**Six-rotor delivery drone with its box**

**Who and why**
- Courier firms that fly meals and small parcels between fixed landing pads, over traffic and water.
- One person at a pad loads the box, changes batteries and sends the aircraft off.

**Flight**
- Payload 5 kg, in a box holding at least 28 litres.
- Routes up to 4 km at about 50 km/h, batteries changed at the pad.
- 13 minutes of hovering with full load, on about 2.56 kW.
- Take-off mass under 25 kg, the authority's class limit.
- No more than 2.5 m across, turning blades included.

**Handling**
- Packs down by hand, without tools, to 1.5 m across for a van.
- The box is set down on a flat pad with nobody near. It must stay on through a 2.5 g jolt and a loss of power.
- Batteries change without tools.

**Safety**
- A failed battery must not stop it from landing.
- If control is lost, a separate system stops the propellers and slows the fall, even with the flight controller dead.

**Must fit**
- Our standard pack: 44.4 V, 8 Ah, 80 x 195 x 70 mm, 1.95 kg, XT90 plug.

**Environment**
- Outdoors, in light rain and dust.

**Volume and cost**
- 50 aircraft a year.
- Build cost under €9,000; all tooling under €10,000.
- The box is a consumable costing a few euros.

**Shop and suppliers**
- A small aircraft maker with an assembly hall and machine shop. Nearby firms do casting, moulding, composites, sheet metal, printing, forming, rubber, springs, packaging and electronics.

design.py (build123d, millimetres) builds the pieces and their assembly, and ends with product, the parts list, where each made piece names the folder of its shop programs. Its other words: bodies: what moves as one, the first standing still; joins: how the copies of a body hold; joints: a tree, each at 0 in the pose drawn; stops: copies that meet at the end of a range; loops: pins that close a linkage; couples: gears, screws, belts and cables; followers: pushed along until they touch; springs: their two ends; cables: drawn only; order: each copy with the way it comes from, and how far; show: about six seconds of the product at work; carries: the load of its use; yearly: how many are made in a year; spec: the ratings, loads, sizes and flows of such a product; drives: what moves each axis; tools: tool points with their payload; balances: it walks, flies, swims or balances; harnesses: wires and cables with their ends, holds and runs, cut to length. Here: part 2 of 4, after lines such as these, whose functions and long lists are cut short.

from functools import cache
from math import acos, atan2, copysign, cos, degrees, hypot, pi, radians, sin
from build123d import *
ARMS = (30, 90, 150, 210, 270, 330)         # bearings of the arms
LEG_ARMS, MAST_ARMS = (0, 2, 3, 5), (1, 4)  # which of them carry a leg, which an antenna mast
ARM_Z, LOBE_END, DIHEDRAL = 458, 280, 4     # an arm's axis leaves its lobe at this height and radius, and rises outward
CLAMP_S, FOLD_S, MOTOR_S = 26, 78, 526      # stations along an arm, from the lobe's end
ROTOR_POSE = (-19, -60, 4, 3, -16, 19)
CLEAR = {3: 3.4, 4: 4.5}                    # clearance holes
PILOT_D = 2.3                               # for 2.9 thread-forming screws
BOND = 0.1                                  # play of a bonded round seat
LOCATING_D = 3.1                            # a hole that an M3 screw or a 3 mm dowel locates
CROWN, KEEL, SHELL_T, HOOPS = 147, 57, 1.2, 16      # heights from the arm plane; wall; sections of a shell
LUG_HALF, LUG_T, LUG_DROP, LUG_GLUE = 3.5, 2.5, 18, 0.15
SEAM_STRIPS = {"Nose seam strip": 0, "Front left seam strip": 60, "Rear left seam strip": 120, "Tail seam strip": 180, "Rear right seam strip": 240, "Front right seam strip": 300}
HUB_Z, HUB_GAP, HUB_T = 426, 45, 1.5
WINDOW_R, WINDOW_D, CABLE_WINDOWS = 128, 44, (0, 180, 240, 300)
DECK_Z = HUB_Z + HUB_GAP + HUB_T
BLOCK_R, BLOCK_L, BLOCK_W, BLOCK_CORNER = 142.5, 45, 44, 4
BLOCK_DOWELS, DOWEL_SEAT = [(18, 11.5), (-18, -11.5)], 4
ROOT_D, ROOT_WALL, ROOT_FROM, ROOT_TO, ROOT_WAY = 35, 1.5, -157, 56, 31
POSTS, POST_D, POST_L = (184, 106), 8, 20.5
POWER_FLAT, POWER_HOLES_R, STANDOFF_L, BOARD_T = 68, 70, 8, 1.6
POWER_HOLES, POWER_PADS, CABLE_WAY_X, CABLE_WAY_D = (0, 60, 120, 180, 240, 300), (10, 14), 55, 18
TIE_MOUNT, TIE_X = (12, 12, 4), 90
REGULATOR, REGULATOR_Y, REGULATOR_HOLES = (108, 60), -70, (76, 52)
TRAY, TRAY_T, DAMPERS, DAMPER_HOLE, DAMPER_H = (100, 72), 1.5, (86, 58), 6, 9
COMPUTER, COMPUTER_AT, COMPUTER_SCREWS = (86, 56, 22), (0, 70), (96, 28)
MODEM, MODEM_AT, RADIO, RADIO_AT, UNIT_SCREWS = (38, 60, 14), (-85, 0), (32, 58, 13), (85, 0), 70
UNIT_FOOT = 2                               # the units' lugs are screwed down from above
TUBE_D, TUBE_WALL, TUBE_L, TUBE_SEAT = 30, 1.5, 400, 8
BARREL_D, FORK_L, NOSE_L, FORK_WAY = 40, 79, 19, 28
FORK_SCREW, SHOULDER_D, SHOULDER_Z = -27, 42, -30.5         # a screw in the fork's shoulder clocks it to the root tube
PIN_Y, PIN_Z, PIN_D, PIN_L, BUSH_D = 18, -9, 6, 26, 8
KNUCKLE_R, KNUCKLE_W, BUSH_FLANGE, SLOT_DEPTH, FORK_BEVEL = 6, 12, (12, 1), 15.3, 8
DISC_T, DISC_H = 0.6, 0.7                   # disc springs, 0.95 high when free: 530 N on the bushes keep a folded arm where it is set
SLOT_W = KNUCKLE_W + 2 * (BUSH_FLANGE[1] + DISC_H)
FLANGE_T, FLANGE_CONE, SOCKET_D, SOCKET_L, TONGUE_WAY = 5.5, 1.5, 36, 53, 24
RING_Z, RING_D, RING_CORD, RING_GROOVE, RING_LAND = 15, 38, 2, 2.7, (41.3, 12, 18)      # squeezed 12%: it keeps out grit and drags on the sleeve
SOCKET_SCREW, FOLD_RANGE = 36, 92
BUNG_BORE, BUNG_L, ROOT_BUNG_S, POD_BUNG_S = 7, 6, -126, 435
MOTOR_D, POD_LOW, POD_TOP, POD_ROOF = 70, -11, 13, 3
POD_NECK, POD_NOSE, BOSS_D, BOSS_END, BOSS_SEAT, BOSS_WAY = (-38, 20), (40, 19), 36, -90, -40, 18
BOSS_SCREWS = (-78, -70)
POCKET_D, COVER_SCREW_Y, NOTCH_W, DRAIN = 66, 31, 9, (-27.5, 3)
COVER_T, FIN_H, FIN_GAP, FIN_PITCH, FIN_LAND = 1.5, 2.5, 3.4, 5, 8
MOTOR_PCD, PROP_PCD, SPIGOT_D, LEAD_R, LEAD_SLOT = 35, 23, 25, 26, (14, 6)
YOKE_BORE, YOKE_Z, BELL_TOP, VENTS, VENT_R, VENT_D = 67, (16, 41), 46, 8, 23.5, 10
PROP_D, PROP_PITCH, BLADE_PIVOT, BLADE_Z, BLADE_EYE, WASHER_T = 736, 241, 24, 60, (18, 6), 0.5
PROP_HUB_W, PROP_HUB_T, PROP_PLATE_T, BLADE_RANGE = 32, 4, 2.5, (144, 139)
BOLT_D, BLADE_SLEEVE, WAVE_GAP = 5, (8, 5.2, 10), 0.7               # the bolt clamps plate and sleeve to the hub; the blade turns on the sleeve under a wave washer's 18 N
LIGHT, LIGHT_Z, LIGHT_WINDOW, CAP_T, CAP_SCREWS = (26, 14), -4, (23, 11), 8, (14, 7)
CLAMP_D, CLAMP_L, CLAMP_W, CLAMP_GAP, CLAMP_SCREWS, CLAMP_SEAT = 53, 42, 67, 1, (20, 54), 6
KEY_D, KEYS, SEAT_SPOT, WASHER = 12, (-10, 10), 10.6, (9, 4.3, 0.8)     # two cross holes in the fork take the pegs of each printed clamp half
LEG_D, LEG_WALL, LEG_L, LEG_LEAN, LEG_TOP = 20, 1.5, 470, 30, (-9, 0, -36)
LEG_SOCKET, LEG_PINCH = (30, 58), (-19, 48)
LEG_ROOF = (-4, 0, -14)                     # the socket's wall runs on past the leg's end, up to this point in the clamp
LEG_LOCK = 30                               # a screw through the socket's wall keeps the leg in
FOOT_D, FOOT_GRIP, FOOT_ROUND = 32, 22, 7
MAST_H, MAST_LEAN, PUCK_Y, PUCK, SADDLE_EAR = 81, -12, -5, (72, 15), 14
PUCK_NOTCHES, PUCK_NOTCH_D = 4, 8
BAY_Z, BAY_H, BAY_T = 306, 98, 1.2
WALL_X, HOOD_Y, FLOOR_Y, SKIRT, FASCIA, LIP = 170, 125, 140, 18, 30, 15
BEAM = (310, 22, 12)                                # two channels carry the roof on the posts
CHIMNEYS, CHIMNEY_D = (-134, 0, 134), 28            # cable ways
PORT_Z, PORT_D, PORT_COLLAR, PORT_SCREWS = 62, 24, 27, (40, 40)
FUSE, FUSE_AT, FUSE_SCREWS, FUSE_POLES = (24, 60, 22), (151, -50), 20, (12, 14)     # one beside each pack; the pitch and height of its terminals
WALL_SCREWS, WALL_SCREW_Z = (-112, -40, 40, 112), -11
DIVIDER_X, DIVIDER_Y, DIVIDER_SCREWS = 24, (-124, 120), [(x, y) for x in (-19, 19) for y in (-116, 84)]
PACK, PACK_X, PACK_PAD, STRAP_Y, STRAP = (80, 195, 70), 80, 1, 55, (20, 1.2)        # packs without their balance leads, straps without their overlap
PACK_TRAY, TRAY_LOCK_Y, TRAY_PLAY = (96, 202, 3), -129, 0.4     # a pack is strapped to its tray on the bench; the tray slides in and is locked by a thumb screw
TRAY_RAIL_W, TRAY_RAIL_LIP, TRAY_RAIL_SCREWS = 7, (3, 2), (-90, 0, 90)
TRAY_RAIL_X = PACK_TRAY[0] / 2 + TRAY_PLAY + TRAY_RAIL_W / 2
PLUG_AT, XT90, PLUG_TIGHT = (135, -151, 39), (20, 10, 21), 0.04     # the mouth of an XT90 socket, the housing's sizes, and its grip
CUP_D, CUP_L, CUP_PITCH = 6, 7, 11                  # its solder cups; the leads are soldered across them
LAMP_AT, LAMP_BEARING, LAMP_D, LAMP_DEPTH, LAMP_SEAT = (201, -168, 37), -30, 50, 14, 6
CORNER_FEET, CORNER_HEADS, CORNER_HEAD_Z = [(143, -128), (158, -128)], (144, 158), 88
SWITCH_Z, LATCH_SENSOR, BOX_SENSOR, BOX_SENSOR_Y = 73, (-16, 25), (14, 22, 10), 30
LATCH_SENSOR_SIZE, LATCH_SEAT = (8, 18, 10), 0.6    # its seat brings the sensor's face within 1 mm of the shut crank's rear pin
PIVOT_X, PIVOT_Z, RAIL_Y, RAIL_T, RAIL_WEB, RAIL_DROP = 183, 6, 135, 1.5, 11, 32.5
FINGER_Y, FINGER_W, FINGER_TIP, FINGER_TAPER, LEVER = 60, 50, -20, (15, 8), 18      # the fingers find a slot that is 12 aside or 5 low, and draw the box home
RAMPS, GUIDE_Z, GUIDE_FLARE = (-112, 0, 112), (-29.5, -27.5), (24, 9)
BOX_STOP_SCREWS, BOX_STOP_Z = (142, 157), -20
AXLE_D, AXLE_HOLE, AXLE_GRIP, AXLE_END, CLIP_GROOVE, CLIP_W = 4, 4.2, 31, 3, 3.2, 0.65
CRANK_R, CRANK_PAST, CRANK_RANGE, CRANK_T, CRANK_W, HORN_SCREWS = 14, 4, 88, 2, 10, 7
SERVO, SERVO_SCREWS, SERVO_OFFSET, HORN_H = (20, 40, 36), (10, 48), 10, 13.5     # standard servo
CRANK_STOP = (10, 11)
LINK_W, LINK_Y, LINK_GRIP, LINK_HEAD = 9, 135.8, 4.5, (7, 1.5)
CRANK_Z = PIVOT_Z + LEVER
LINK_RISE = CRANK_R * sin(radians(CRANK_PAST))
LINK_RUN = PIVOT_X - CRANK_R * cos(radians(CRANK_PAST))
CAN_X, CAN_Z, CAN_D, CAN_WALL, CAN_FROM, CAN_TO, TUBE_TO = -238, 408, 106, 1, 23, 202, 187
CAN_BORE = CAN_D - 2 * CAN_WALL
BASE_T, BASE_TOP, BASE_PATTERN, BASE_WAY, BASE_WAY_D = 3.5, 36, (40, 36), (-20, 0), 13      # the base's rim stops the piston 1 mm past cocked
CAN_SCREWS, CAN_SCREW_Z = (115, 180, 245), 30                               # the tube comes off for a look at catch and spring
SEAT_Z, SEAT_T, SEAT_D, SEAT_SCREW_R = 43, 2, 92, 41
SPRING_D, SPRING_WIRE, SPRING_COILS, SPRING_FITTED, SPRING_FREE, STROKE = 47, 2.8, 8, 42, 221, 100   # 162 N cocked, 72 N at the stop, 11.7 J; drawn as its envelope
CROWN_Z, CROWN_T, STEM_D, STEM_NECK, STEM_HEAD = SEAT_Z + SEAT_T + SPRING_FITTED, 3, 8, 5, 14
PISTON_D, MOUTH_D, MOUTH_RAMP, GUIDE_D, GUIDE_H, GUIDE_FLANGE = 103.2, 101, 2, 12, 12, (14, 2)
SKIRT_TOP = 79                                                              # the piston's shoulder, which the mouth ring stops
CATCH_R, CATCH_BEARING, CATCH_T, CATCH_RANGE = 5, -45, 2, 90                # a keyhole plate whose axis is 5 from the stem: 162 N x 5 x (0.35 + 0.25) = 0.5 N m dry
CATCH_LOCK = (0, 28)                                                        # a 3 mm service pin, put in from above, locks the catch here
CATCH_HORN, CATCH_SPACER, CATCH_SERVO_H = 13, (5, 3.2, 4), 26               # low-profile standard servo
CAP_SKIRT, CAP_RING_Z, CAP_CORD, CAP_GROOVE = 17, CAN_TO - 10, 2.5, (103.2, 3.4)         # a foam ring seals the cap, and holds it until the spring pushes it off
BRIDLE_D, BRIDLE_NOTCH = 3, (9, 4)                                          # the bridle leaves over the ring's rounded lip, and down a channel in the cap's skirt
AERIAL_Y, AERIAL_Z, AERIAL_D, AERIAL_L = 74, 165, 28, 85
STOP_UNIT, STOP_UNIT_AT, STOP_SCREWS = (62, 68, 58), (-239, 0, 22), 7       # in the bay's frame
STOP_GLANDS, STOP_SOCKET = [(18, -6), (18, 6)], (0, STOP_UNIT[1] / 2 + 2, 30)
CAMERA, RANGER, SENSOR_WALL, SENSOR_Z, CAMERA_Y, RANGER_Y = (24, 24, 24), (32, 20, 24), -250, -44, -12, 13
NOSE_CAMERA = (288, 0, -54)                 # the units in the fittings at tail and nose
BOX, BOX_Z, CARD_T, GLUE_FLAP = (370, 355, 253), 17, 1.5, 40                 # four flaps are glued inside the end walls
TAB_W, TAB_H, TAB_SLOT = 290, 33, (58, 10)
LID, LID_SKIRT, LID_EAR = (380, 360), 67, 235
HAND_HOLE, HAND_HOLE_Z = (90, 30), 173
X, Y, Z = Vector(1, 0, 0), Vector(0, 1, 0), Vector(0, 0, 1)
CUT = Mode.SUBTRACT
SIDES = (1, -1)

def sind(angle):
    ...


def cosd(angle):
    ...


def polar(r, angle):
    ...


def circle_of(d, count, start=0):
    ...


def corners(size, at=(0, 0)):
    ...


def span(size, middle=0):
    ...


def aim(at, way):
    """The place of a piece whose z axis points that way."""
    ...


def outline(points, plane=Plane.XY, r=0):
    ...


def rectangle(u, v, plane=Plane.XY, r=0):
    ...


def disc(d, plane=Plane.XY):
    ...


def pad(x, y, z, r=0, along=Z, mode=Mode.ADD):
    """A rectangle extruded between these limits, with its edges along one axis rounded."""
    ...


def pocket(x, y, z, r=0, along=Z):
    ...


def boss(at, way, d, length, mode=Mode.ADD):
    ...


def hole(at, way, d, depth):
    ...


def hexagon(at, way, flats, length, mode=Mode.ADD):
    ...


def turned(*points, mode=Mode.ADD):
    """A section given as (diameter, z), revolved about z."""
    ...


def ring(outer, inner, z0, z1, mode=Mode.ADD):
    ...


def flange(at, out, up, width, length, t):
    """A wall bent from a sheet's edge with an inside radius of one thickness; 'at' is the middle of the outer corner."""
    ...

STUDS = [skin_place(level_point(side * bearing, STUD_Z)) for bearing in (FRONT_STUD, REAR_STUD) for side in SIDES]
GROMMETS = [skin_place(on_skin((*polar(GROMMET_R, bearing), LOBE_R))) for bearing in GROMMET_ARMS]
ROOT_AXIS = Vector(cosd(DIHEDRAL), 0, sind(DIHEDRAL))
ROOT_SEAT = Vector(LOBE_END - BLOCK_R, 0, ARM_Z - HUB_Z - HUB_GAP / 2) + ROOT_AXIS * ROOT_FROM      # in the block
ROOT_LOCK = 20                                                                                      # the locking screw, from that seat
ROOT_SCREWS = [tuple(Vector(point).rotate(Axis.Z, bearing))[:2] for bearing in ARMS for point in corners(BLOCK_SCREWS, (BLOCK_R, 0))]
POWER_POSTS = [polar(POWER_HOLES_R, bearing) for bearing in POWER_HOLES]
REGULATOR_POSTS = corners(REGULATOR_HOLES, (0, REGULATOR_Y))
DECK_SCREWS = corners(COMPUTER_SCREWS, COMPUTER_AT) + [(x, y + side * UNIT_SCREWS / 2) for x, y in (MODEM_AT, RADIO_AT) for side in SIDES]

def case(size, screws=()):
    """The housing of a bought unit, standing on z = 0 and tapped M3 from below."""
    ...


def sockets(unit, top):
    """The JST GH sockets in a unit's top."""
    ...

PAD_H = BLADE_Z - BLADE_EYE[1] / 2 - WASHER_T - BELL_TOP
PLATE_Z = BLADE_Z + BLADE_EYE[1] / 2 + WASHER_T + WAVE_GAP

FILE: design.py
def make_tip_light_cap():
    """z points out of the pod's nose, y up."""
    with BuildPart() as part:
        pad(span(2 * POD_NOSE[1]), (-9, 15), (0, CAP_T), 2)
        chamfer(part.edges().group_by(Axis.Z)[-1], 0.8)
        pocket(span(LIGHT[0] + 0.5), span(LIGHT[1] + 0.5), (0, BOARD_T), 1)
        pocket(span(LIGHT_WINDOW[0]), span(LIGHT_WINDOW[1]), (0, CAP_T), 1.5)
        with Locations(*[(side * CAP_SCREWS[0], CAP_SCREWS[1] - LIGHT_Z, CAP_T) for side in SIDES]):
            CounterBoreHole(CLEAR[3] / 2, 3, CAP_T - 3)
    return part.part


def make_tip_lens():
    with BuildPart() as part:
        pad(span(LIGHT_WINDOW[0] - 0.2), span(LIGHT_WINDOW[1] - 0.2), (0, 4.5), 1.5)
        fillet(part.edges().group_by(Axis.Z)[-1], 1)
    return part.part


# ---------------------------------------------------------------- clamps, legs and masts: the origin is on the arm's axis
LEG = Pos(LEG_TOP) * Rot(0, DIHEDRAL - LEG_LEAN, 0) * Rot(180, 0, 0)        # z runs down the leg


def clamp_half(side):
    boss((-CLAMP_L / 2, 0, 0), X, CLAMP_D, CLAMP_L)
    pad(span(CLAMP_L), span(CLAMP_W), span(2 * CLAMP_SEAT + 2), 5)
    pocket(span(CLAMP_L), span(CLAMP_W), (side * CLAMP_GAP / 2, -side * CLAMP_D))


def clamp_holes(side):
    hole((-CLAMP_L, 0, 0), X, BARREL_D, 2 * CLAMP_L)
    for x in KEYS:
        boss((x, 0, 0), Z * side, KEY_D - 0.1, BARREL_D / 2 + 1)
    hole((-CLAMP_L, 0, 0), X, ROOT_D + 0.4, 2 * CLAMP_L)
    for x, y in corners(CLAMP_SCREWS):
        hole((x, y, 0), Z * side, CLEAR[4], CLAMP_SEAT)
        hole((x, y, side * CLAMP_SEAT), Z * side, SEAT_SPOT, 12)


def make_clamp_cap():
    with BuildPart() as part:
        clamp_half(1)
        clamp_holes(1)
    return part.part


def make_leg_clamp():
    leg, (d, depth), (x, z) = Plane(LEG), LEG_SOCKET, LEG_PINCH
    pinch = leg.from_local_coords((x, 0, z))
    with BuildPart() as part:
        clamp_half(-1)
        loft([rectangle(span(CLAMP_L - 2), span(36), Plane((0, 0, -14), x_dir=X, z_dir=-Z), 5), rectangle(span(d + 1), span(d + 1), leg.offset(22), 13)])
        boss(leg.origin, leg.z_dir, d, depth)
        loft([disc(d, Plane(LEG_ROOF, x_dir=X, z_dir=-Z)), disc(d, leg)])
        with Locations(LEG * Pos(x + 2, 0, z)):
            Box(15, 2 * CLAMP_SEAT, 12)
        hole(leg.origin, leg.z_dir, LEG_D, depth)
        with Locations(LEG * Pos(x, 0, z)):
            Box(20, 1.5, 40, mode=CUT)
        hole(pinch - Y * d, Y, CLEAR[4], 2 * d)
        hole(leg.from_local_coords((0, 0, LEG_LOCK)), leg.y_dir, PILOT_D, d)
        clamp_holes(-1)
    return part.part


def make_leg():
    with BuildPart() as part:
        ring(LEG_D, LEG_D - 2 * LEG_WALL, 0, LEG_L)
        hole((0, 0, LEG_LOCK), Y, LOCATING_D, LEG_D)
    return part.part


def make_foot():
    end = (ARM[0] * Pos(CLAMP_S, 0, 0) * LEG * Pos(0, 0, LEG_L)).position.Z
    sole = round((end - (FOOT_D / 2 - FOOT_ROUND) * sind(LEG_LEAN) - FOOT_ROUND) / cosd(LEG_LEAN) + FOOT_ROUND, 1)
    with BuildPart() as part:
        boss((0, 0, -FOOT_GRIP), Z, FOOT_D, FOOT_GRIP + sole)
        fillet(part.edges().sort_by(Axis.Z)[-1], FOOT_ROUND)
        fillet(part.edges().sort_by(Axis.Z)[0], 2)
        hole((0, 0, 0), -Z, LEG_D + BOND, FOOT_GRIP)
    return part.part


def make_antenna_mast():
    stations = [(20, 0, 26, 24), (34, MAST_LEAN / 6, 20, 17), (60, MAST_LEAN * 0.8, 20, 17), (MAST_H - 6, MAST_LEAN, 28, 26), (MAST_H - 2, MAST_LEAN * 0.8, 38, 36)]
    with BuildPart() as part:
        clamp_half(1)
        loft([rectangle(span(long), span(wide, y), Plane.XY.offset(z), 7) for z, y, long, wide in stations], ruled=True)
        boss((0, PUCK_Y, MAST_H - 2.5), Z, 54, 2.5)
        clamp_holes(1)
        for x, y in corners(CLAMP_SCREWS):                                          # the driver's way, under the antenna
            hole((x, y, CLAMP_SEAT), Z, SEAT_SPOT - 1, MAST_H)
    return part.part


def saddle_section():
    with BuildSketch(Plane.YZ) as sketch:
        Circle(CLAMP_D / 2)
        Rectangle(CLAMP_W, 2 * SADDLE_EAR)
        fillet([v for v in sketch.vertices() if abs(v.X) < CLAMP_D / 2 and v.Y < 0], 6.5)
        Circle(BARREL_D / 2, mode=CUT)
        add(rectangle(span(CLAMP_W), (-CLAMP_GAP / 2, CLAMP_D)), mode=CUT)
    return sketch.sketch


def make_mast_saddle():
    with BuildPart() as part:
        extrude(saddle_section(), CLAMP_L / 2, both=True)
        for x, y in corners(CLAMP_SCREWS):
            hole((x, y, 0), -Z, 4, CLAMP_D)
    return part.part


def make_gnss_antenna():
    with BuildPart() as part:
        turned((0, 0), (PUCK[0] - 6, 0), (PUCK[0], 5), (PUCK[0], PUCK[1]), (0, PUCK[1]))
        fillet(part.edges().sort_by(Axis.Z)[-1], 4)
        for x, y in circle_of(PUCK[0] - 4, PUCK_NOTCHES):                           # recesses for the screws of its case
            hole((x, y, PUCK[1] / 2), Z, PUCK_NOTCH_D, PUCK[1])
    return part.part


# ---------------------------------------------------------------- battery bay: the origin is the middle of its floor
PORT_HOLES = corners(PORT_SCREWS, (0, PORT_Z))
FUSE_HOLES = [(i * FUSE_AT[0], FUSE_AT[1] + j * FUSE_SCREWS / 2) for i in SIDES for j in SIDES]
RAIL_HOLES = [(i * PACK_X + j * TRAY_RAIL_X, y) for i in SIDES for j in SIDES for y in TRAY_RAIL_SCREWS]
TRAY_LOCKS = [(side * PACK_X, TRAY_LOCK_Y) for side in SIDES]
LIP_Y = HOOD_Y + 2 * BAY_T
LAMP = Plane(LAMP_AT, x_dir=(*polar(1, LAMP_BEARING + 90), 0), z_dir=(*polar(1, LAMP_BEARING), 0))


def make_bay_hood():
    roof = (BAY_H - BAY_T, BAY_H)
    with BuildPart() as part:
        pad(span(2 * WALL_X - 4 * BAY_T), span(2 * HOOD_Y), roof)
        for i in SIDES:
            flange((i * WALL_X, 0, BAY_H), X * i, -Z, 2 * HOOD_Y, BAY_H + SKIRT, BAY_T)
            flange((0, i * LIP_Y, BAY_H), Y * i, -Z, 2 * WALL_X - 10, LIP, BAY_T)
        for i in SIDES:
            pocket(span(76, i * 72), span(80), roof, 10)
            pocket(span(24), span(42, i * 89), roof, 10)
            for j in SIDES:
                pocket(span(116, i * 94), span(44, j * 90), roof, 10)
                pocket((i * WALL_X, i * (WALL_X - BAY_T)), span(72, j * 74), (14, 82), 10, X)
            for d, y, z in [(PORT_COLLAR + 0.6, 0, PORT_Z), *((CLEAR[3], y, z) for y, z in PORT_HOLES), *((CLEAR[3], y, WALL_SCREW_Z) for y in WALL_SCREWS)]:
                hole((i * WALL_X, y, z), X * -i, d, BAY_T)
            for x in CORNER_HEADS:
                hole((i * x, -LIP_Y, CORNER_HEAD_Z), Y, 4.2, BAY_T)
        for d, points in ((CHIMNEY_D, [(x, 0) for x in CHIMNEYS]), (CLEAR[4], corners(POSTS)), (CLEAR[3], DIVIDER_SCREWS)):
            for x, y in points:
                hole((x, y, BAY_H), -Z, d, BAY_T)
    return part.part


def make_roof_beam():
    length, width, depth = BEAM
    with BuildPart() as part:
        pad(span(length), span(width - 4 * BAY_T), (-BAY_T, 0))
        for side in SIDES:
            flange((0, side * width / 2, 0), Y * side, -Z, length, depth, BAY_T)
            hole((side * POSTS[0] / 2, 0, 0), -Z, CLEAR[4], BAY_T)
    return part.part


def make_bay_floor():
    end, sheet = WALL_X - BAY_T, (-BAY_T, 0)
    with BuildPart() as part:
        pad(span(2 * end - 4 * BAY_T), span(2 * FLOOR_Y - 4 * BAY_T), sheet)
        for i in SIDES:
            flange((i * end, 0, 0), X * i, -Z, 2 * HOOD_Y, SKIRT, BAY_T)
            flange((0, i * FLOOR_Y, 0), Y * i, -Z, 2 * end - 4 * BAY_T, FASCIA, BAY_T)
        for y in ((-78, 10), (50, 104)):
            pocket(span(26), y, sheet, 10)
        for i in SIDES:
            for y in ((-116, -10), (10, 116)):
                pocket(span(80, i * PACK_X), y, sheet, 10)
            pocket(span(20, i * 151), (-10, 112), sheet, 8)
            for y in WALL_SCREWS:
                hole((i * end, y, WALL_SCREW_Z), X * -i, 4.2, BAY_T)
            for x in BOX_STOP_SCREWS:
                hole((i * x, FLOOR_Y, BOX_STOP_Z), -Y, 4.2, BAY_T)
        for x, y in DIVIDER_SCREWS + [(i * x, y) for i in SIDES for x, y in CORNER_FEET] + FUSE_HOLES + RAIL_HOLES:
            hole((x, y, 0), -Z, CLEAR[3], BAY_T)
        for d, points in ((9, [(0, BOX_SENSOR_Y)]), (4.2, TRAY_LOCKS)):
            for x, y in points:
                hole((x, y, 0), -Z, d, BAY_T)
    return part.part


SERVO_HOLES = corners(SERVO_SCREWS, (0, CRANK_Z + SERVO_OFFSET))


def make_bay_divider():
    (front, back), top, wall = DIVIDER_Y, BAY_H - BAY_T, 1.6
    with BuildPart() as part:
        pad(span(2 * DIVIDER_X), DIVIDER_Y, (0, top), 3)
        pad(span(120), span(3, PACK_TRAY[1] / 2 + 1.7), (6, 16))                    # the trays' stop
        pocket(span(2 * (DIVIDER_X - wall)), (front + wall, back - 3), (0, top), 1.5)
        for y in ((-110, -26), (-14, 74)):
            pocket(span(2 * DIVIDER_X), y, (5, top - BEAM[2] - 6), 8, X)
        for side in SIDES:
            pocket(span(2 * DIVIDER_X), span(BEAM[1] + 2, side * POSTS[1] / 2), (top - BEAM[2] - 1, top))
        for x, y in DIVIDER_SCREWS:
            for z, way in ((0, Z), (top, -Z)):
                boss((x, y, z), way, 8.5, 11)
                hole((x, y, z), way, PILOT_D, 11)
        pad(span(SERVO[0]), (back - 8, back), span(SERVO_SCREWS[1] + 8, CRANK_Z + SERVO_OFFSET))
        pocket(span(SERVO[0] + 0.6), (back - 8, back), span(SERVO[1] + 0.6, CRANK_Z + SERVO_OFFSET))
        for x, z in SERVO_HOLES:
            hole((x, back, z), -Y, PILOT_D, 8)
        hole((0, back, SWITCH_Z), -Y, 6.3, 3)
        pad(span(LATCH_SENSOR_SIZE[0], LATCH_SENSOR[0]), (back, back + LATCH_SEAT), span(LATCH_SENSOR_SIZE[1], LATCH_SENSOR[1]), 1, Y)
        hole((LATCH_SENSOR[0], back + LATCH_SEAT, LATCH_SENSOR[1]), -Y, 5, 3 + LATCH_SEAT)
        with Locations(Pos(0, back, CRANK_Z) * Rot(0, CRANK_PAST, 0) * Pos(CRANK_R + 3, 0, -CRANK_W / 2)):     # the crank's stop, past centre
            Box(CRANK_STOP[0], RAIL_Y - back, CRANK_STOP[1], align=(Align.CENTER, Align.MIN, Align.MAX))
    return part.part


def make_corner_housing(side):
    x, y, z = PLUG_AT
    with BuildPart() as part:
        pad((x, 190), (-163, -FLOOR_Y), (0, 60), 4, Y)
        pad((x + 2, 176), (-FLOOR_Y - 2.5, -FLOOR_Y), (50, 110), 3, Y)
        pad((x + 2, 165), (-FLOOR_Y, -122), (0, 10))
        boss(LAMP.origin, -LAMP.z_dir, LAMP_D, LAMP_DEPTH)
        boss(LAMP.origin, -LAMP.z_dir, 30, 26)
        hole(LAMP.origin, -LAMP.z_dir, LAMP_D - 5, 2)
        hole(LAMP.origin, -LAMP.z_dir, LAMP_D - 9, LAMP_SEAT)
        hole(LAMP.origin, -LAMP.z_dir, 12, 30)
        pocket((x + XT90[0] + 2, 184), (-160, -FLOOR_Y), (14, 52), 3, Y)
        pocket((x + 3, x + XT90[0] - 1), (-160, -FLOOR_Y), (13, 25), 3, Y)
        pocket((x, x + XT90[0]), (y - XT90[1] / 2 - BOND, -FLOOR_Y), span(XT90[2] + 0.3, z))         # open to the bay: the socket is laid in with its leads on
        pocket((x, x + XT90[0] + 3), (y - CUP_D / 2 - 0.5, -FLOOR_Y), span(XT90[2] - 2.5, z))
        for foot in CORNER_FEET:
            hole((*foot, 0), Z, PILOT_D, 10)
        for head in CORNER_HEADS:
            boss((head, -FLOOR_Y, CORNER_HEAD_Z), Y, 8, FLOOR_Y - LIP_Y)
            hole((head, -LIP_Y, CORNER_HEAD_Z), -Y, CLEAR[3], 20)
        if side < 0:
            mirror(about=Plane.YZ, mode=Mode.REPLACE)
    return part.part


def make_lamp_lens():
    r = (LAMP_D - 5.2) / 2
    with BuildPart() as part:
        with BuildSketch(Plane.XZ):
            with BuildLine():
                Polyline((r - 2, 0), (r - 2, -2), (r, -2), (r, 1.5))
                TangentArc((0, 6), (r, 1.5), tangent=(1, 0))
                TangentArc((0, 4), (r - 2, 0), tangent=(1, 0))
                Line((0, 4), (0, 6))
            make_face()
        revolve(axis=Axis.Z)
    return part.part


def make_battery():
    with BuildPart() as part:
        pad(span(PACK[0]), span(PACK[1]), (0, PACK[2]))
        fillet(part.edges(), 4)
    return part.part


def make_pack_pad():
    with BuildPart() as part:
        pad(span(PACK[0] - 8), span(STRAP[0] + 4), (0, PACK_PAD), 4)
    return part.part


def make_pack_tray():
    (wide, long, t), band = PACK_TRAY, STRAP[0] + 3
    with BuildPart() as part:
        pad(span(wide), span(long), (0, t), 5)
        pad(span(26), (TRAY_LOCK_Y - 9, 0), (0, t), 6)
        hole((0, TRAY_LOCK_Y, 0), Z, CLEAR[3], t)
        for i in SIDES:
            pocket((i * 12, i * (PACK[0] / 2 - 5)), span(2 * STRAP_Y - band - 6), (0, t), 6)
            pad(span(60), (i * (PACK[1] / 2 + 0.5), i * long / 2), (t, 15))
            pocket(span(PACK[0] - 10), (i * (STRAP_Y + band / 2 + 3), i * (long / 2 - 9)), (0, t), 6)
            pocket(span(PACK[0] + 6), span(band, i * STRAP_Y), (0, STRAP[1] + 0.2))
            for j in SIDES:
                pocket((j * PACK[0] / 2, j * (PACK[0] / 2 + 3)), span(band, i * STRAP_Y), (0, t))
    return part.part


def make_tray_rail():
    """Its lip reaches toward -x, and is cut back at both ends to lead the tray in."""
    (lip, t), high, half, end = TRAY_RAIL_LIP, PACK_TRAY[2] + TRAY_PLAY, TRAY_RAIL_W / 2, PACK_TRAY[1] / 2 + 4
    with BuildPart() as part:
        for reach, z, thick in ((half, 0, high), (half + lip, high, t)):
            extrude(outline([(half, -end), (half, end), (0, end), (-reach, end - 10), (-reach, 10 - end), (0, -end)], Plane.XY.offset(z)), thick, dir=Z)
        for y in TRAY_RAIL_SCREWS:
            pad(span(TRAY_RAIL_W), span(8, y), (0, 9))
            hole((0, y, 0), Z, PILOT_D, 9)
    return part.part


def make_battery_strap():
    (width, t), top = STRAP, PACK_TRAY[2] + PACK_PAD + PACK[2]
    with BuildPart() as part:
        pad(span(PACK[0] + 2 * t), span(width), (0.2, top + t), t, Y)
        pocket(span(PACK[0]), span(width), (0.2 + t, top))
    return part.part


def make_battery_socket():  # XT90
    with BuildPart() as part:
        pad((0, XT90[0]), span(XT90[1]), span(XT90[2]), 2, X)
        pocket((0, 10), span(XT90[1] - 2), span(XT90[2] - 2), 1.5, X)
        for side in SIDES:
            boss((XT90[0], 0, side * CUP_PITCH / 2), X, CUP_D, CUP_L)
    return part.part


def make_battery_plug():  # XT90
    with BuildPart() as part:
        pad((-XT90[0], 0), span(XT90[1] + 1), span(XT90[2] + 1), 2, X)
        pad((0, 10), span(XT90[1] - 2 + PLUG_TIGHT), span(XT90[2] - 2 + PLUG_TIGHT), 1.5, X)
        for side in SIDES:
            pocket((-14, -5), span(1.4, side * (XT90[1] + 1) / 2), span(13), 2, Y)
    return part.part


def make_main_fuse():
    with BuildPart() as part:
        case(FUSE, circle_of(FUSE_SCREWS, 2, 90))
        fillet(part.edges().group_by(Axis.Z)[-1], 2)
    return part.part


def make_arming_switch():
    with BuildPart() as part:
        pad(span(13), span(8), (-13, -3))
        pad(span(10), span(0.8), (-18.1, -13))
        turned((0, -3), (6, -3), (6, 5), (2.7, 5), (3.3, 13.5), (1.6, 14.7), (0, 14.7))
    return part.part


def make_switch_nut():
    with BuildPart() as part:
        hexagon((0, 0, 0), Z, 8, 2)
        Hole(3)
    return part.part


def make_latch_sensor():
    with BuildPart() as part:
        pad(span(LATCH_SENSOR_SIZE[0]), span(LATCH_SENSOR_SIZE[1]), (0, LATCH_SENSOR_SIZE[2]), 1)
    return part.part


def make_box_sensor():
    with BuildPart() as part:
        case(BOX_SENSOR)
        sockets("Box sensor", BOX_SENSOR[2])
        boss((0, 0, 0), -Z, 8, 4)
    return part.part


# ---------------------------------------------------------------- box release
def make_hook_rail():
    """The origin is on its axle; x points away from the box."""
    bend = 2 * RAIL_T
    with BuildPart() as part:
        pad((RAIL_WEB - RAIL_T, RAIL_WEB), span(2 * (RAIL_Y - bend)), (bend - RAIL_DROP, 7))
        for side in SIDES:
            flange((RAIL_WEB, side * FINGER_Y, -RAIL_DROP), -Z, -X, FINGER_W, RAIL_WEB - FINGER_TIP, RAIL_T)
            flange((RAIL_WEB, side * RAIL_Y, 0), Y * side, -X, 14, RAIL_WEB + 5, RAIL_T)
            pad(span(10), (side * RAIL_Y, side * (RAIL_Y - RAIL_T)), (0, LEVER))
            boss((0, side * RAIL_Y, LEVER), Y * -side, 10, RAIL_T)
            for edge in SIDES:
                y, (long, cut) = side * FINGER_Y + edge * FINGER_W / 2, FINGER_TAPER
                extrude(outline([(FINGER_TIP, y), (FINGER_TIP + long, y), (FINGER_TIP, y - edge * cut)], Plane.XY.offset(-RAIL_DROP)), RAIL_T, dir=Z, mode=CUT)
        for z in (0, LEVER):
            hole((0, -RAIL_Y, z), Y, AXLE_HOLE, 2 * RAIL_Y)
    return part.part


def make_rail_bracket():
    wall, end, screw = WALL_X - PIVOT_X, RAIL_Y - RAIL_T - 0.4, WALL_SCREW_Z - PIVOT_Z
    with BuildPart() as part:
        pad((wall, wall + 3), span(2 * WALL_SCREWS[-1]), (screw - 6, screw + 8))
        tip, (long, cut) = FLOOR_Y - 1, GUIDE_FLARE                                 # a flared guide for the box's tab as it slides in
        extrude(outline([(wall, -tip), (wall, tip), (-3 - cut, tip), (-3, tip - long), (-3, long - tip), (-3 - cut, -tip)], Plane.XY.offset(GUIDE_Z[0])), GUIDE_Z[1] - GUIDE_Z[0], dir=Z)
        for y in RAMPS:                                                             # and ramps for one that is lifted in
            extrude(outline([(wall, 6), (-3, 6), (-3, -24), (wall + 2, -35), (wall, -35)], Plane.XZ.offset(-y)), 7, both=True)
        for side in SIDES:
            pad((wall, 0), (side * WALL_SCREWS[-1], side * end), span(12))
            boss((0, side * end, 0), Y * -side, 12, end - RAIL_Y + AXLE_GRIP)
        hole((0, -end, 0), Y, AXLE_HOLE, 2 * end)
        for y in WALL_SCREWS:
            hole((wall, y, screw), X, CLEAR[3], 10)
            hole((wall + 3, y, screw), X, 6.6, 10)
    return part.part


def make_box_stop():
    """On the far fascia; the box's tab runs against it with its slots in line with the fingers."""
    face = TAB_W / 2 + 0.5 - FLOOR_Y
    with BuildPart() as part:
        pad((BOX_STOP_SCREWS[0] - 6, PIVOT_X + 9), (0, face + 4), span(16), 3, Y)
        pocket((WALL_X - 4, PIVOT_X + 9), (0, face), span(16))
        for x in BOX_STOP_SCREWS:
            hole((x, 0, 0), Y, CLEAR[3], 4)
            hole((x, 4, 0), Y, 6.6, face)
    return part.part


def make_rail_axle():
    groove, end = AXLE_GRIP / 2 + 0.3, AXLE_GRIP / 2 + AXLE_END
    half = [(AXLE_D, groove), (CLIP_GROOVE, groove), (CLIP_GROOVE, groove + CLIP_W), (AXLE_D, groove + CLIP_W),
            (AXLE_D, end - 0.4), (AXLE_D - 0.8, end), (0, end)]
    with BuildPart() as part:  # grooves for DIN 6799 3.2
        turned(*half, *((d, -z) for d, z in reversed(half)))
    return part.part


def make_release_link():
    with BuildPart() as part:
        with BuildSketch():
            SlotCenterToCenter(hypot(LINK_RUN, LINK_RISE), LINK_W)
            with PolarLocations(hypot(LINK_RUN, LINK_RISE) / 2, 2):
                Circle(AXLE_HOLE / 2, mode=CUT)
        extrude(amount=CRANK_T)
    return part.part


def make_release_crank():
    with BuildPart() as part:
        with BuildSketch() as plan:
            SlotCenterToCenter(2 * CRANK_R, CRANK_W)
            Circle(11)
            fillet([v for v in plan.vertices() if abs(v.X) < CRANK_R - 1], 2)
            with PolarLocations(CRANK_R, 2):
                Circle(AXLE_HOLE / 2, mode=CUT)
            with PolarLocations(HORN_SCREWS, 2, 90):
                Circle(1.6, mode=CUT)
        extrude(amount=CRANK_T)
    return part.part


def make_link_pin():
    end, (head, top) = -LINK_GRIP - CLIP_W - 1.2, LINK_HEAD
    with BuildPart() as part:  # groove for DIN 6799 3.2
        turned((0, top), (head, top), (head, 0), (AXLE_D, 0), (AXLE_D, -LINK_GRIP), (CLIP_GROOVE, -LINK_GRIP), (CLIP_GROOVE, -LINK_GRIP - CLIP_W), (AXLE_D, -LINK_GRIP - CLIP_W),
               (AXLE_D, end + 0.3), (AXLE_D - 0.6, end), (0, end))
    return part.part


def make_servo(height):
    """The origin is on the output's axis, under the lugs; the body lies toward +y."""
    with BuildPart() as part:
        pad(span(SERVO[0]), span(SERVO[1], SERVO_OFFSET), (8.5 - height, 8.5), 1.5)
        pad(span(SERVO[0] - 2), span(SERVO_SCREWS[1] + 7, SERVO_OFFSET), (0, 2.5), 1.5)
        with Locations(*corners(SERVO_SCREWS, (0, SERVO_OFFSET))):
            Hole(2)
        hole((0, 0, 3.5), Z, 6, 5)
    return part.part


def make_servo_horn():
    """A servo's output spline with its round aluminium horn; the origin is on the horn's face."""
    with BuildPart() as part:
        turned((0, 3.5 - HORN_H), (5.9, 3.5 - HORN_H), (5.9, -3.5), (20, -3.5), (20, 0), (0, 0))
        with PolarLocations(HORN_SCREWS, 2, 90):
            Hole(1.5)
    return part.part


# ---------------------------------------------------------------- tail and nose, in the bay's frame
def wall_plate(side):
    pad((side * WALL_X, side * (WALL_X + 3)), span(56), span(52, PORT_Z), 4, X)
    boss((side * WALL_X, 0, PORT_Z), X * -side, PORT_COLLAR, BAY_T + 1)             # keeps the cables off the sheet's edge
    for y, z in PORT_HOLES:
        boss((side * WALL_X, y, z), X * side, 8, 10)


def wall_holes(side):
    hole((side * WALL_X, 0, PORT_Z), X * -side, PORT_D, BAY_T + 1)
    for y, z in PORT_HOLES:
        hole((side * WALL_X, y, z), X * side, PILOT_D, 10)


def make_tail_bracket():
    shelf, step = CAN_Z - BAY_Z, STOP_UNIT_AT[2]
    face = STOP_UNIT_AT[0] + STOP_UNIT[0] / 2
    cheek = [(-WALL_X, 0), (-WALL_X, shelf), (-268, shelf), (-268, shelf - 6), (face, shelf - 20), (face, step - 2), (face + 8, step - 2),
             (face + 12, step + 2), (-WALL_X - 12, step + 2), (-WALL_X - 5, 0)]     # its foot bears on the wall where the floor backs it
    with BuildPart() as part:
        wall_plate(-1)
        pad((-272, -WALL_X), span(58), (shelf - 3, shelf), 3)
        for side in SIDES:
            extrude(outline(cheek, Plane.XZ.offset(side * 26.5)), 1.25, both=True)
        pad((face, face + 3), span(52), (step - 2, PORT_Z + 8))
        pad((SENSOR_WALL - 2, face + 3), span(54), (step - 2, step), 2)
        pad((SENSOR_WALL - 2, -214), span(54), (SENSOR_Z - 2, step), 2)
        pocket((SENSOR_WALL, -216), span(50), (SENSOR_Z - 2, step - 2), 1)
        pocket((-217, -213), span(40), (-8, step - 2), 3, X)
        hole((-WALL_X, 0, PORT_Z), -X, PORT_D, 3)
        wall_holes(-1)
        for x, y in BASE_SCREWS:
            boss((CAN_X + x, y, shelf), -Z, 8, 9)
            hole((CAN_X + x, y, shelf), -Z, PILOT_D, 9)
        hole((CAN_X + BASE_WAY[0], BASE_WAY[1], shelf), -Z, BASE_WAY_D, 3)
        for side in SIDES:
            hole((face, side * STOP_SCREWS, PORT_Z), X, CLEAR[3], 3)
        for y in (CAMERA_Y, RANGER_Y):
            for z in SENSOR_SCREWS:
                hole((SENSOR_WALL, y, SENSOR_Z + z), -X, CLEAR[3], 2)
    return part.part


SENSOR_SCREWS = (6, 18)
BOOM = Vector(WALL_X + 6, 0, PORT_Z), Vector(NOSE_CAMERA) + (-34, 0, 12)


def make_nose_boom():
    (x, _, z), (root, tip) = NOSE_CAMERA, BOOM
    with BuildPart() as part:
        boss(root, tip - root, 20, (tip - root).length)
        boss((WALL_X, 0, PORT_Z), X, PORT_D + 4, 16)
        pocket((WALL_X - 20, WALL_X), span(60), span(60, PORT_Z))
        wall_plate(1)
        pad((x - 46, x), span(CAMERA[1] + 4.4), (z - CAMERA[0] / 2 - 2, z + 20), 4, X)
        pocket((x - 44, x), span(CAMERA[1] + 0.4), (z - CAMERA[0] / 2, z + CAMERA[0] / 2 + 0.4), 2, X)
        hole(root, tip - root, 16, (tip - root).length + 6)
        hole((WALL_X, 0, PORT_Z), X, PORT_D, 14)
        wall_holes(1)
        for back in SENSOR_SCREWS:
            hole((x - back, 0, z), -Z, CLEAR[3], 20)
    return part.part


def make_sensor(size, lenses):
    """It looks along -z, and is tapped M3 in its -x side."""
    with BuildPart() as part:
        case(size)
        for x in lenses:
            boss((x, 0, 0), -Z, 13, 3)
            hole((x, 0, -3), Z, 10, 1)
        for z in SENSOR_SCREWS:
            hole((-size[0] / 2, 0, z), X, 3, 5)
    return part.part


def make_termination_unit():
    back = -STOP_UNIT[0] / 2
    with BuildPart() as part:
        case(STOP_UNIT)
        for x, y in STOP_GLANDS:                                                    # two potted leads and an M8 socket
            boss((x, y, STOP_UNIT[2]), Z, 7, 1)
        boss(STOP_SOCKET, -Y, 12, 3)
        hole(STOP_SOCKET, -Y, 8.2, 7)
        for side in SIDES:
            hole((-back, side * STOP_SCREWS, PORT_Z - STOP_UNIT_AT[2]), -X, 3, 6)
        boss((back, -15, 6), -X, 9, 40)                                             # its whip antenna, bent up
        with BuildLine():
            FilletPolyline((back - 40, -15, 6), (back - 90, -15, 6), (back - 90, -15, 44), radius=9)
        sweep(disc(6, Plane((back - 40, -15, 6), z_dir=X)))
    return part.part


# ---------------------------------------------------------------- parachute: the origin is the middle of the canister's foot
BASE_SCREWS, SEAT_SCREWS = corners(BASE_PATTERN), circle_of(2 * SEAT_SCREW_R, 3, 30)
CATCH_AT, CATCH_Z = polar(CATCH_R, CATCH_BEARING), SEAT_Z - GUIDE_FLANGE[1] - CATCH_T
CATCH_SERVO_Z, CATCH_SERVO_HOLES = CATCH_Z - CATCH_SPACER[2] - HORN_H, corners(SERVO_SCREWS, (CATCH_AT[0], CATCH_AT[1] + SERVO_OFFSET))
CATCH_SCREWS = circle_of(2 * CATCH_HORN, 2)


def make_canister_base():
    with BuildPart() as part:
        turned((0, 0), (87, 0), (CAN_D, CAN_FROM - 1), (CAN_D, CAN_FROM), (CAN_BORE - 0.2, CAN_FROM), (CAN_BORE - 0.2, BASE_TOP - 1), (CAN_BORE - 1.2, BASE_TOP),
               (CAN_BORE - 4, BASE_TOP), (CAN_BORE - 4, 20), (86, BASE_T), (0, BASE_T))
        for x, y in SEAT_SCREWS:
            boss((x, y, SEAT_Z), -Z, 8, SEAT_Z - BASE_T - 0.5)
            rib = [(SEAT_SCREW_R - 3, 2), (43, 2), (51, 22), (51, BASE_TOP), (SEAT_SCREW_R - 3, BASE_TOP)]
            extrude(Rot(0, 0, degrees(atan2(y, x))) * outline(rib, Plane.XZ), 1.5, both=True)
            hole((x, y, SEAT_Z), -Z, PILOT_D, 10)
        for bearing in CAN_SCREWS:
            out = Vector(polar(1, bearing))
            boss(out * (CAN_BORE / 2 - 1) + Z * CAN_SCREW_Z, -out, 8, 8)
            hole(out * CAN_BORE / 2 + Z * CAN_SCREW_Z, -out, PILOT_D, 10)
        for x, y in CATCH_SERVO_HOLES:
            boss((x, y, CATCH_SERVO_Z), -Z, 7.4, CATCH_SERVO_Z - BASE_T)
            pad((CATCH_AT[0], x), span(2, y), (BASE_T, CATCH_SERVO_Z))
            hole((x, y, CATCH_SERVO_Z), -Z, PILOT_D, 10)
        for x, y in BASE_SCREWS:
            hole((x, y, 0), Z, CLEAR[3], BASE_T)
        hole((*BASE_WAY, 0), Z, BASE_WAY_D, BASE_T)
    return part.part


def make_canister_tube():
    with BuildPart() as part:
        ring(CAN_D, CAN_BORE, CAN_FROM, TUBE_TO)
        for bearing in CAN_SCREWS:
            hole((0, 0, CAN_SCREW_Z), Vector(polar(1, bearing)), LOCATING_D, CAN_D)
    return part.part


def make_catch_horn():
    """The servo's output spline with its two-armed aluminium horn; the origin is on the horn's face."""
    with BuildPart() as part:
        with BuildSketch():
            SlotCenterToCenter(2 * CATCH_HORN, 8)
            with Locations(*CATCH_SCREWS):
                Circle(1.5, mode=CUT)
        extrude(amount=-3.5)
        boss((0, 0, 0), -Z, 5.9, HORN_H - 3.5)
    return part.part

def make_parachute_catch():
    shut = CATCH_BEARING + 180
    lock_x, lock_y = CATCH_LOCK[0] - CATCH_AT[0], CATCH_LOCK[1] - CATCH_AT[1]
    with BuildPart() as part:
        with BuildSketch():
            add(outline([(-CATCH_HORN - 7, -5), (CATCH_HORN + 7, -5), (10, 12), (-10, 12)], r=4))
            add(rectangle(span(8, lock_x), (5, lock_y + 4), r=3))                   # the ear for the service pin
            with Locations((lock_x, lock_y)):
                Circle(CLEAR[3] / 2, mode=CUT)
            SlotArc(Edge.make_circle(CATCH_R, start_angle=shut - CATCH_RANGE, end_angle=shut), STEM_NECK + 0.4, mode=CUT)
            with Locations(polar(CATCH_R, shut - CATCH_RANGE)):
                Circle(STEM_D / 2 + 0.5, mode=CUT)
            with Locations(*CATCH_SCREWS):
                Circle(1.6, mode=CUT)
        extrude(amount=CATCH_T)
    return part.part


def make_spring_seat():
    with BuildPart() as part:
        boss((0, 0, 0), Z, SEAT_D, SEAT_T)
        Hole(GUIDE_D / 2 + 0.1)
        with Locations(*SEAT_SCREWS, CATCH_LOCK):
            Hole(CLEAR[3] / 2)
        with PolarLocations(33, 6):
            Hole(8)
    return part.part


def make_stem_guide():
    """The catch bears on its flange, under the seat; its funnel leads the stem in."""
    (flange_d, t), bore = GUIDE_FLANGE, STEM_D + 0.2
    with BuildPart() as part:
        turned((bore, -t), (flange_d, -t), (flange_d, 0), (GUIDE_D, 0), (GUIDE_D, GUIDE_H), (bore + 2.4, GUIDE_H), (bore, GUIDE_H - 3))
    return part.part


def make_spring_spigot():
    """Slipped over the guide, it centres the spring's foot."""
    bore = SPRING_D - 2 * SPRING_WIRE
    with BuildPart() as part:
        turned((GUIDE_D + 0.2, 0), (bore - 1, 0), (bore - 1, 3), (bore - 3, 4), (GUIDE_D + 0.2, 4))
    return part.part


def make_piston():
    top, bore, d = CROWN_Z + CROWN_T, SPRING_D - 2 * SPRING_WIRE, PISTON_D
    with BuildPart() as part:
        turned((STEM_D + 0.2, CROWN_Z - 12), (16, CROWN_Z - 12), (34, CROWN_Z - 3), (bore - 1, CROWN_Z - 3), (bore - 1, CROWN_Z), (MOUTH_D - 4, CROWN_Z),
               (MOUTH_D - 3, SKIRT_TOP), (d - 3, SKIRT_TOP - 3), (d - 3, BASE_TOP + 1), (d, BASE_TOP + 1), (d, SKIRT_TOP - MOUTH_RAMP), (MOUTH_D, SKIRT_TOP),
               (MOUTH_D - 1, top), (STEM_HEAD + 0.4, top), (STEM_HEAD + 0.4, top - 2), (STEM_D + 0.2, top - 2))
        for x, y in SEAT_SCREWS:                                                    # vents
            hole((x, y, top), -Z, 8, CROWN_T)
        hole((*CATCH_LOCK, top), -Z, 6, CROWN_T)                                    # the service pin's way
    return part.part


def make_piston_stem():
    top, neck = CROWN_Z + CROWN_T, CATCH_Z + CATCH_T + 1.5
    with BuildPart() as part:
        turned((0, CATCH_Z - 2.5), (STEM_D - 2, CATCH_Z - 2.5), (STEM_D, CATCH_Z - 1.5), (STEM_D, CATCH_Z), (STEM_NECK, CATCH_Z), (STEM_NECK, neck), (STEM_D, neck + 3),
               (STEM_D, top - 2), (STEM_HEAD, top - 2), (STEM_HEAD, top), (0, top))
    return part.part


def make_mouth_ring():
    """Its 30 degree ramp stops the piston, and has no ledge for the parachute's bag to catch on."""
    stop, d, (wide, deep) = SKIRT_TOP + STROKE, CAN_BORE - 0.2, BRIDLE_NOTCH
    with BuildPart() as part:
        turned((MOUTH_D, stop), (PISTON_D, stop - MOUTH_RAMP), (d, stop - MOUTH_RAMP), (d, TUBE_TO), (CAN_D, TUBE_TO), (CAN_D, CAN_TO - 1), (CAN_D - 1, CAN_TO), (MOUTH_D, CAN_TO))
        ring(CAN_D, CAP_GROOVE[0], *span(CAP_GROOVE[1], CAP_RING_Z), CUT)
        pocket((0, CAN_D), span(wide), (CAN_TO - deep, CAN_TO))
        fillet(part.edges().filter_by(GeomType.CIRCLE).filter_by_position(Axis.Z, CAN_TO - deep - 0.1, CAN_TO - deep + 0.1), 1.2)
    return part.part


def make_parachute():
    with BuildPart() as part:
        boss((0, 0, CROWN_Z + CROWN_T), Z, CAN_BORE - 7, CAN_TO - CROWN_Z - CROWN_T)
        fillet(part.edges().filter_by(GeomType.CIRCLE), 8)
    return part.part


def make_canister_cap():
    bore, outer, rim, channel = CAN_D + 0.8, CAN_D + 5, CAN_TO - CAP_SKIRT, CAN_D / 2 + BRIDLE_D + 1.6
    with BuildPart() as part:
        boss((0, 0, rim), Z, outer, CAP_SKIRT + 2)
        fillet(part.edges().sort_by(Axis.Z)[-1], 2.5)
        pad((0, channel + 1.2), span(BRIDLE_NOTCH[0] + 2.4), (rim, CAN_TO + 1.2), 2)
        turned((0, CAN_TO), (bore, CAN_TO), (bore, rim + 2), (bore + 2, rim), (0, rim), mode=CUT)
        pocket((0, channel), span(BRIDLE_NOTCH[0]), (rim, CAN_TO), 1)
    return part.part


def make_aerial_holder():
    with BuildPart() as part:
        with BuildSketch(Plane.XY.offset(AERIAL_Z - 3)):
            Circle(CAN_D / 2 + 2.5)
            add(rectangle(span(44), (0, CAN_D)), mode=Mode.INTERSECT)
            add(rectangle(span(14), (0, AERIAL_Y)))
            with Locations((0, AERIAL_Y)):
                Circle(AERIAL_D / 2 + 2)
            Circle(CAN_D / 2 + BOND, mode=CUT)
        extrude(amount=18)
        hole((0, AERIAL_Y, AERIAL_Z), Z, AERIAL_D + 2 * BOND, 15)
        hole((0, AERIAL_Y, AERIAL_Z), -Z, 10, 3)
    return part.part


def make_aerial():
    with BuildPart() as part:
        turned((0, 0), (AERIAL_D, 0), (AERIAL_D, AERIAL_L - 22), (AERIAL_D + 3, AERIAL_L - 21), (AERIAL_D + 3, AERIAL_L), (0, AERIAL_L))
        fillet(part.edges().sort_by(Axis.Z)[-1], 3)
    return part.part


# ---------------------------------------------------------------- box: the origin is the middle of its underside
SLOT_TOP = BAY_Z + PIVOT_Z - RAIL_DROP + RAIL_T - BOX_Z


def make_box():
    (long, wide, high), bend = BOX, 2 * CARD_T
    with BuildPart() as part:
        pad(span(long - 2 * bend), span(wide - 2 * bend), (0, CARD_T))
        for i in SIDES:
            wall = (i * long / 2, i * (long / 2 - CARD_T))
            flange((i * long / 2, 0, 0), X * i, Z, wide - 2 * bend, high, CARD_T)
            flange((0, i * wide / 2, 0), Y * i, Z, long - 2 * (CARD_T + bend + BOND), high, CARD_T)
            pad(wall, span(TAB_W), (high - 10, high + TAB_H), 5, X)                 # the tab that the hooks take
            for j in SIDES:
                flange((j * (long / 2 - CARD_T - BOND), i * wide / 2, (high + 8) / 2), X * j, Y * -i, high - 8, GLUE_FLAP, CARD_T)
                pocket(wall, span(TAB_SLOT[0], j * FINGER_Y), (SLOT_TOP - TAB_SLOT[1], SLOT_TOP), 2, X)
            with BuildSketch(Plane.XZ.offset(i * (wide - CARD_T) / 2)):             # the hand hole's push-in flap
                with Locations((0, HAND_HOLE_Z)):
                    RectangleRounded(*HAND_HOLE, 12)
                    RectangleRounded(HAND_HOLE[0] - 3, HAND_HOLE[1] - 3, 10.5, mode=CUT)
                with Locations((0, HAND_HOLE_Z + HAND_HOLE[1] / 2)):
                    Rectangle(HAND_HOLE[0] - 24, 8, mode=CUT)
            extrude(amount=CARD_T, both=True, mode=CUT)
    return part.part


def make_tab_doubler():
    slot = SLOT_TOP - BOX[2]
    with BuildPart() as part:
        pad(span(TAB_W - 30), (-40, TAB_H), (0, CARD_T), 5)
        for side in SIDES:
            pocket(span(TAB_SLOT[0], side * FINGER_Y), (slot - TAB_SLOT[1], slot), (0, CARD_T), 2)
    return part.part


def make_box_lid():
    (long, wide), bend = LID, 2 * CARD_T
    with BuildPart() as part:
        pad(span(long - 2 * bend), span(wide - 2 * bend), (0, CARD_T))
        for i in SIDES:
            flange((0, i * wide / 2, CARD_T), Y * i, -Z, long - 2 * bend, LID_SKIRT, CARD_T)
        for i in SIDES:
            flange((i * long / 2, -wide / 2, (CARD_T - LID_SKIRT - bend) / 2), X * i, Y, LID_SKIRT - CARD_T - bend, LID_EAR, CARD_T)
            pocket((i * (BOX[0] / 2 - bend - 0.5), i * long), span(TAB_W + 2), (0, CARD_T), 1)
    return part.part


# ---------------------------------------------------------------- places of the copies
ARM = [Rot(0, 0, bearing) * Pos(LOBE_END, 0, ARM_Z) * Rot(0, -DIHEDRAL, 0) for bearing in ARMS]
BLOCK = [Rot(0, 0, bearing) * Pos(BLOCK_R, 0, HUB_Z + HUB_GAP / 2) for bearing in ARMS]
FOLD = [arm * Pos(FOLD_S, 0, 0) * Rot(0, 90, 0) for arm in ARM]
POD = [arm * Pos(MOTOR_S, 0, 0) for arm in ARM]
ROTOR = [pod * Rot(0, 0, angle) for pod, angle in zip(POD, ROTOR_POSE)]
TIP = [pod * Plane((POD_NOSE[0], 0, LIGHT_Z), x_dir=Y, z_dir=X).location for pod in POD]
CLAMP = [arm * Pos(CLAMP_S, 0, 0) for arm in ARM]
HIPS = [CLAMP[k] for k in LEG_ARMS]
LEGS = [hip * LEG for hip in HIPS]
MASTS = [CLAMP[k] * Rot(0, 0, turn) for k, turn in zip(MAST_ARMS, (180, 0))]
CANOPY, BAY, CAN, PARCEL, OVER = Pos(0, 0, ARM_Z), Pos(0, 0, BAY_Z), Pos(CAN_X, 0, CAN_Z), Pos(0, 0, BOX_Z), Rot(180, 0, 0)
RAILS = [BAY * Rot(0, 0, turn) * Pos(PIVOT_X, 0, PIVOT_Z) for turn in (0, 180)]
AXLES = [rail * Pos(0, side * (RAIL_Y - AXLE_GRIP / 2), 0) for rail in RAILS for side in SIDES]
PACKS = [BAY * Pos(side * PACK_X, 0, 0) for side in SIDES]
BOX_STOPS = [BAY * Pos(0, FLOOR_Y, BOX_STOP_Z) * Rot(0, turn, 0) for turn in (0, 180)]
PLUGS = [BAY * Pos(side * PLUG_AT[0], *PLUG_AT[1:]) * Rot(0, 0, turn) for side, turn in zip(SIDES, (0, 180))]
LAMPS = [BAY * LAMP.location, BAY * Pos(-LAMP_AT[0], *LAMP_AT[1:]) * Rot(0, 0, 180 - LAMP_BEARING) * Plane.YZ.location]
BLADE_BOLTS = [Rot(0, 0, turn) * Pos(BLADE_PIVOT, 0, 0) for turn in (0, 180)]
ON_WASHER = CLAMP_SEAT + WASHER[2]
POWER_Z, REGULATOR_Z, TRAY_Z = HUB_Z - HUB_T + STANDOFF_L, DECK_Z - HUB_T + STANDOFF_L, DECK_Z + DAMPER_H


def far_side(x, y, z):
    """A place in the bay with its z axis toward +y and its y axis up."""
    return BAY * Plane((x, y, z), x_dir=-X, z_dir=Y).location


def each(frames, *places):
    return [frame * place for frame in frames for place in places]


def down(points, z):
    """Screws put in from above."""
    return [Pos(x, y, z) for x, y in points]


def up(points, z):
    """Screws put in from below."""
    return [Pos(x, y, z) * OVER for x, y in points]


CRANK = far_side(0, RAIL_Y - RAIL_T, CRANK_Z) * Rot(0, 0, CRANK_PAST)
CATCH = CAN * Pos(*CATCH_AT, CATCH_Z)
LINK_PINS = [far_side(side * x, LINK_Y + CRANK_T, CRANK_Z - side * drop) for side in SIDES for x, drop in ((PIVOT_X - LINK_RUN, LINK_RISE), (PIVOT_X, 0))]
CAMERAS = [BAY * Pos(SENSOR_WALL + CAMERA[0] / 2, CAMERA_Y, SENSOR_Z), BAY * Pos(NOSE_CAMERA) * Rot(0, -90, 0)]
RANGER_AT = BAY * Pos(SENSOR_WALL + RANGER[0] / 2, RANGER_Y, SENSOR_Z)

AT = {
    "Lower hub plate": [Pos(0, 0, HUB_Z - HUB_T)], "Upper hub plate": [Pos(0, 0, HUB_Z + HUB_GAP)], "Root block": BLOCK,
    "Lower root screw, thread lock": up(ROOT_SCREWS, HUB_Z - HUB_T), "Upper root screw, thread lock": down(ROOT_SCREWS, DECK_Z),
    "Root tube": each(FOLD, Pos(0, 0, ROOT_FROM - FOLD_S)),
    "Root lock screw": each(BLOCK, aim(ROOT_SEAT + ROOT_AXIS * ROOT_LOCK + Y * BLOCK_W / 2, Y)),
    "Lobe collar": [Rot(0, 0, bearing) * Pos(LOBE_END, 0, ARM_Z) for bearing in ARMS],
    "Power standoff": down(POWER_POSTS, HUB_Z - HUB_T), "Power board": [Pos(0, 0, POWER_Z)], "Power board screw": down(POWER_POSTS, POWER_Z + BOARD_T),
    "Regulator standoff": down(REGULATOR_POSTS, DECK_Z - HUB_T), "Regulator board": [Pos(0, REGULATOR_Y, REGULATOR_Z)],
    "Regulator screw": down(REGULATOR_POSTS, REGULATOR_Z + BOARD_T),
    "Damper": down(corners(DAMPERS), DECK_Z), "Controller tray": [Pos(0, 0, TRAY_Z)], "Flight controller": [Pos(0, 0, TRAY_Z + TRAY_T)],
    "Companion computer": [Pos(*COMPUTER_AT, DECK_Z)], "Modem": [Pos(*MODEM_AT, DECK_Z)], "Radio": [Pos(*RADIO_AT, DECK_Z)],
    "Deck screw, thread lock": down(DECK_SCREWS, DECK_Z + UNIT_FOOT), "Deck nut": up(DECK_SCREWS, DECK_Z - HUB_T),
    "Deck grommet": down([polar(WINDOW_R, bearing) for bearing in CABLE_WINDOWS], DECK_Z), "Way grommet": down(circle_of(2 * CABLE_WAY_X, 2), DECK_Z),
    "Hub grommet": down([(0, 0), *(polar(WINDOW_R, bearing) for bearing in CABLE_WINDOWS)], HUB_Z), "Tie mount": up(circle_of(2 * TIE_X, 2), HUB_Z - HUB_T),
    "Root dowel": each(BLOCK, *up(BLOCK_DOWELS, DOWEL_SEAT - HUB_GAP / 2)),
    "Bay post": down(corners(POSTS), BAY_Z + BAY_H), "Upper post screw": down(corners(POSTS), HUB_Z), "Lower post screw": up(corners(POSTS), BAY_Z + BAY_H - 2 * BAY_T),

    **{name: [CANOPY] for name in ("Upper shell", "Belly shell", "Hatch", "Hatch seal", "Front left hatch lug", "Front right hatch lug", "Rear left hatch lug", "Rear right hatch lug", *SEAM_STRIPS)},
    "Hatch insert": each(each([CANOPY], *STUDS), Pos(0, 0, -SHELL_T - LUG_GLUE)), "Hatch washer": each(each([CANOPY], *STUDS), Pos(0, 0, 0.05)),
    "Hatch screw": each(each([CANOPY], *STUDS), Pos(0, 0, 0.85)), "Grommet": each([CANOPY], *GROMMETS),

    "Fold fork": FOLD, "Fold tongue": FOLD, "Lock sleeve": FOLD, "Sleeve O-ring": each(FOLD, Pos(0, 0, RING_Z)),
    "Fold pin": each(FOLD, aim((-PIN_L / 2, PIN_Y, PIN_Z), X)), "Fold bush": each(FOLD, *(aim((side * KNUCKLE_W / 2, PIN_Y, PIN_Z), X * side) for side in SIDES)),
    "Fold spring": each(FOLD, *(aim((side * (SLOT_W / 2 - DISC_H), PIN_Y, PIN_Z), X * side) for side in SIDES)), "Fork screw": each(FOLD, aim((0, SHOULDER_D / 2, FORK_SCREW), Y)),
    "Arm tube": each(FOLD, Pos(0, 0, TUBE_SEAT)), "Wire liner": FOLD,
    "Root wire bung": each(FOLD, Pos(0, 0, ROOT_BUNG_S - FOLD_S)), "Pod wire bung": each(FOLD, Pos(0, 0, POD_BUNG_S - FOLD_S)),
    "Tube screw": each(ARM, *(aim((s, side * d / 2, 0), Y * side) for side in SIDES for s, d in ((FOLD_S + SOCKET_SCREW, SOCKET_D), *((MOTOR_S + x, BOSS_D) for x in BOSS_SCREWS)))),
    "Motor mount": POD, "Finned cover": each(POD, Pos(0, 0, POD_LOW)), "Motor controller": each(POD, Pos(0, 0, POD_LOW)),
    "Cover screw": each(POD, *up(circle_of(2 * COVER_SCREW_Y, 2, 90), POD_LOW - COVER_T)),
    "Lead bush": POD, "Motor rotor": ROTOR, "Motor stator": POD, "Motor screw": each(POD, *up(circle_of(MOTOR_PCD, 4, 45), POD_TOP - POD_ROOF)),
    "Propeller hub": each(ROTOR, Pos(0, 0, BELL_TOP)), "Hub screw": each(ROTOR, *down(circle_of(PROP_PCD, 4, 45), BELL_TOP + PROP_HUB_T)),
    "Propeller plate": each(ROTOR, Pos(0, 0, PLATE_Z)), "Blade bolt": each(ROTOR, *each(BLADE_BOLTS, Pos(0, 0, PLATE_Z + PROP_PLATE_T))),
    "Blade washer": each(ROTOR, *(bolt * Pos(0, 0, z) for z in (BELL_TOP + PAD_H, PLATE_Z - WAVE_GAP - WASHER_T) for bolt in BLADE_BOLTS)),
    "Blade sleeve": each(ROTOR, *each(BLADE_BOLTS, Pos(0, 0, PLATE_Z - BLADE_SLEEVE[2]))), "Blade spring": each(ROTOR, *each(BLADE_BOLTS, Pos(0, 0, PLATE_Z - WAVE_GAP))),
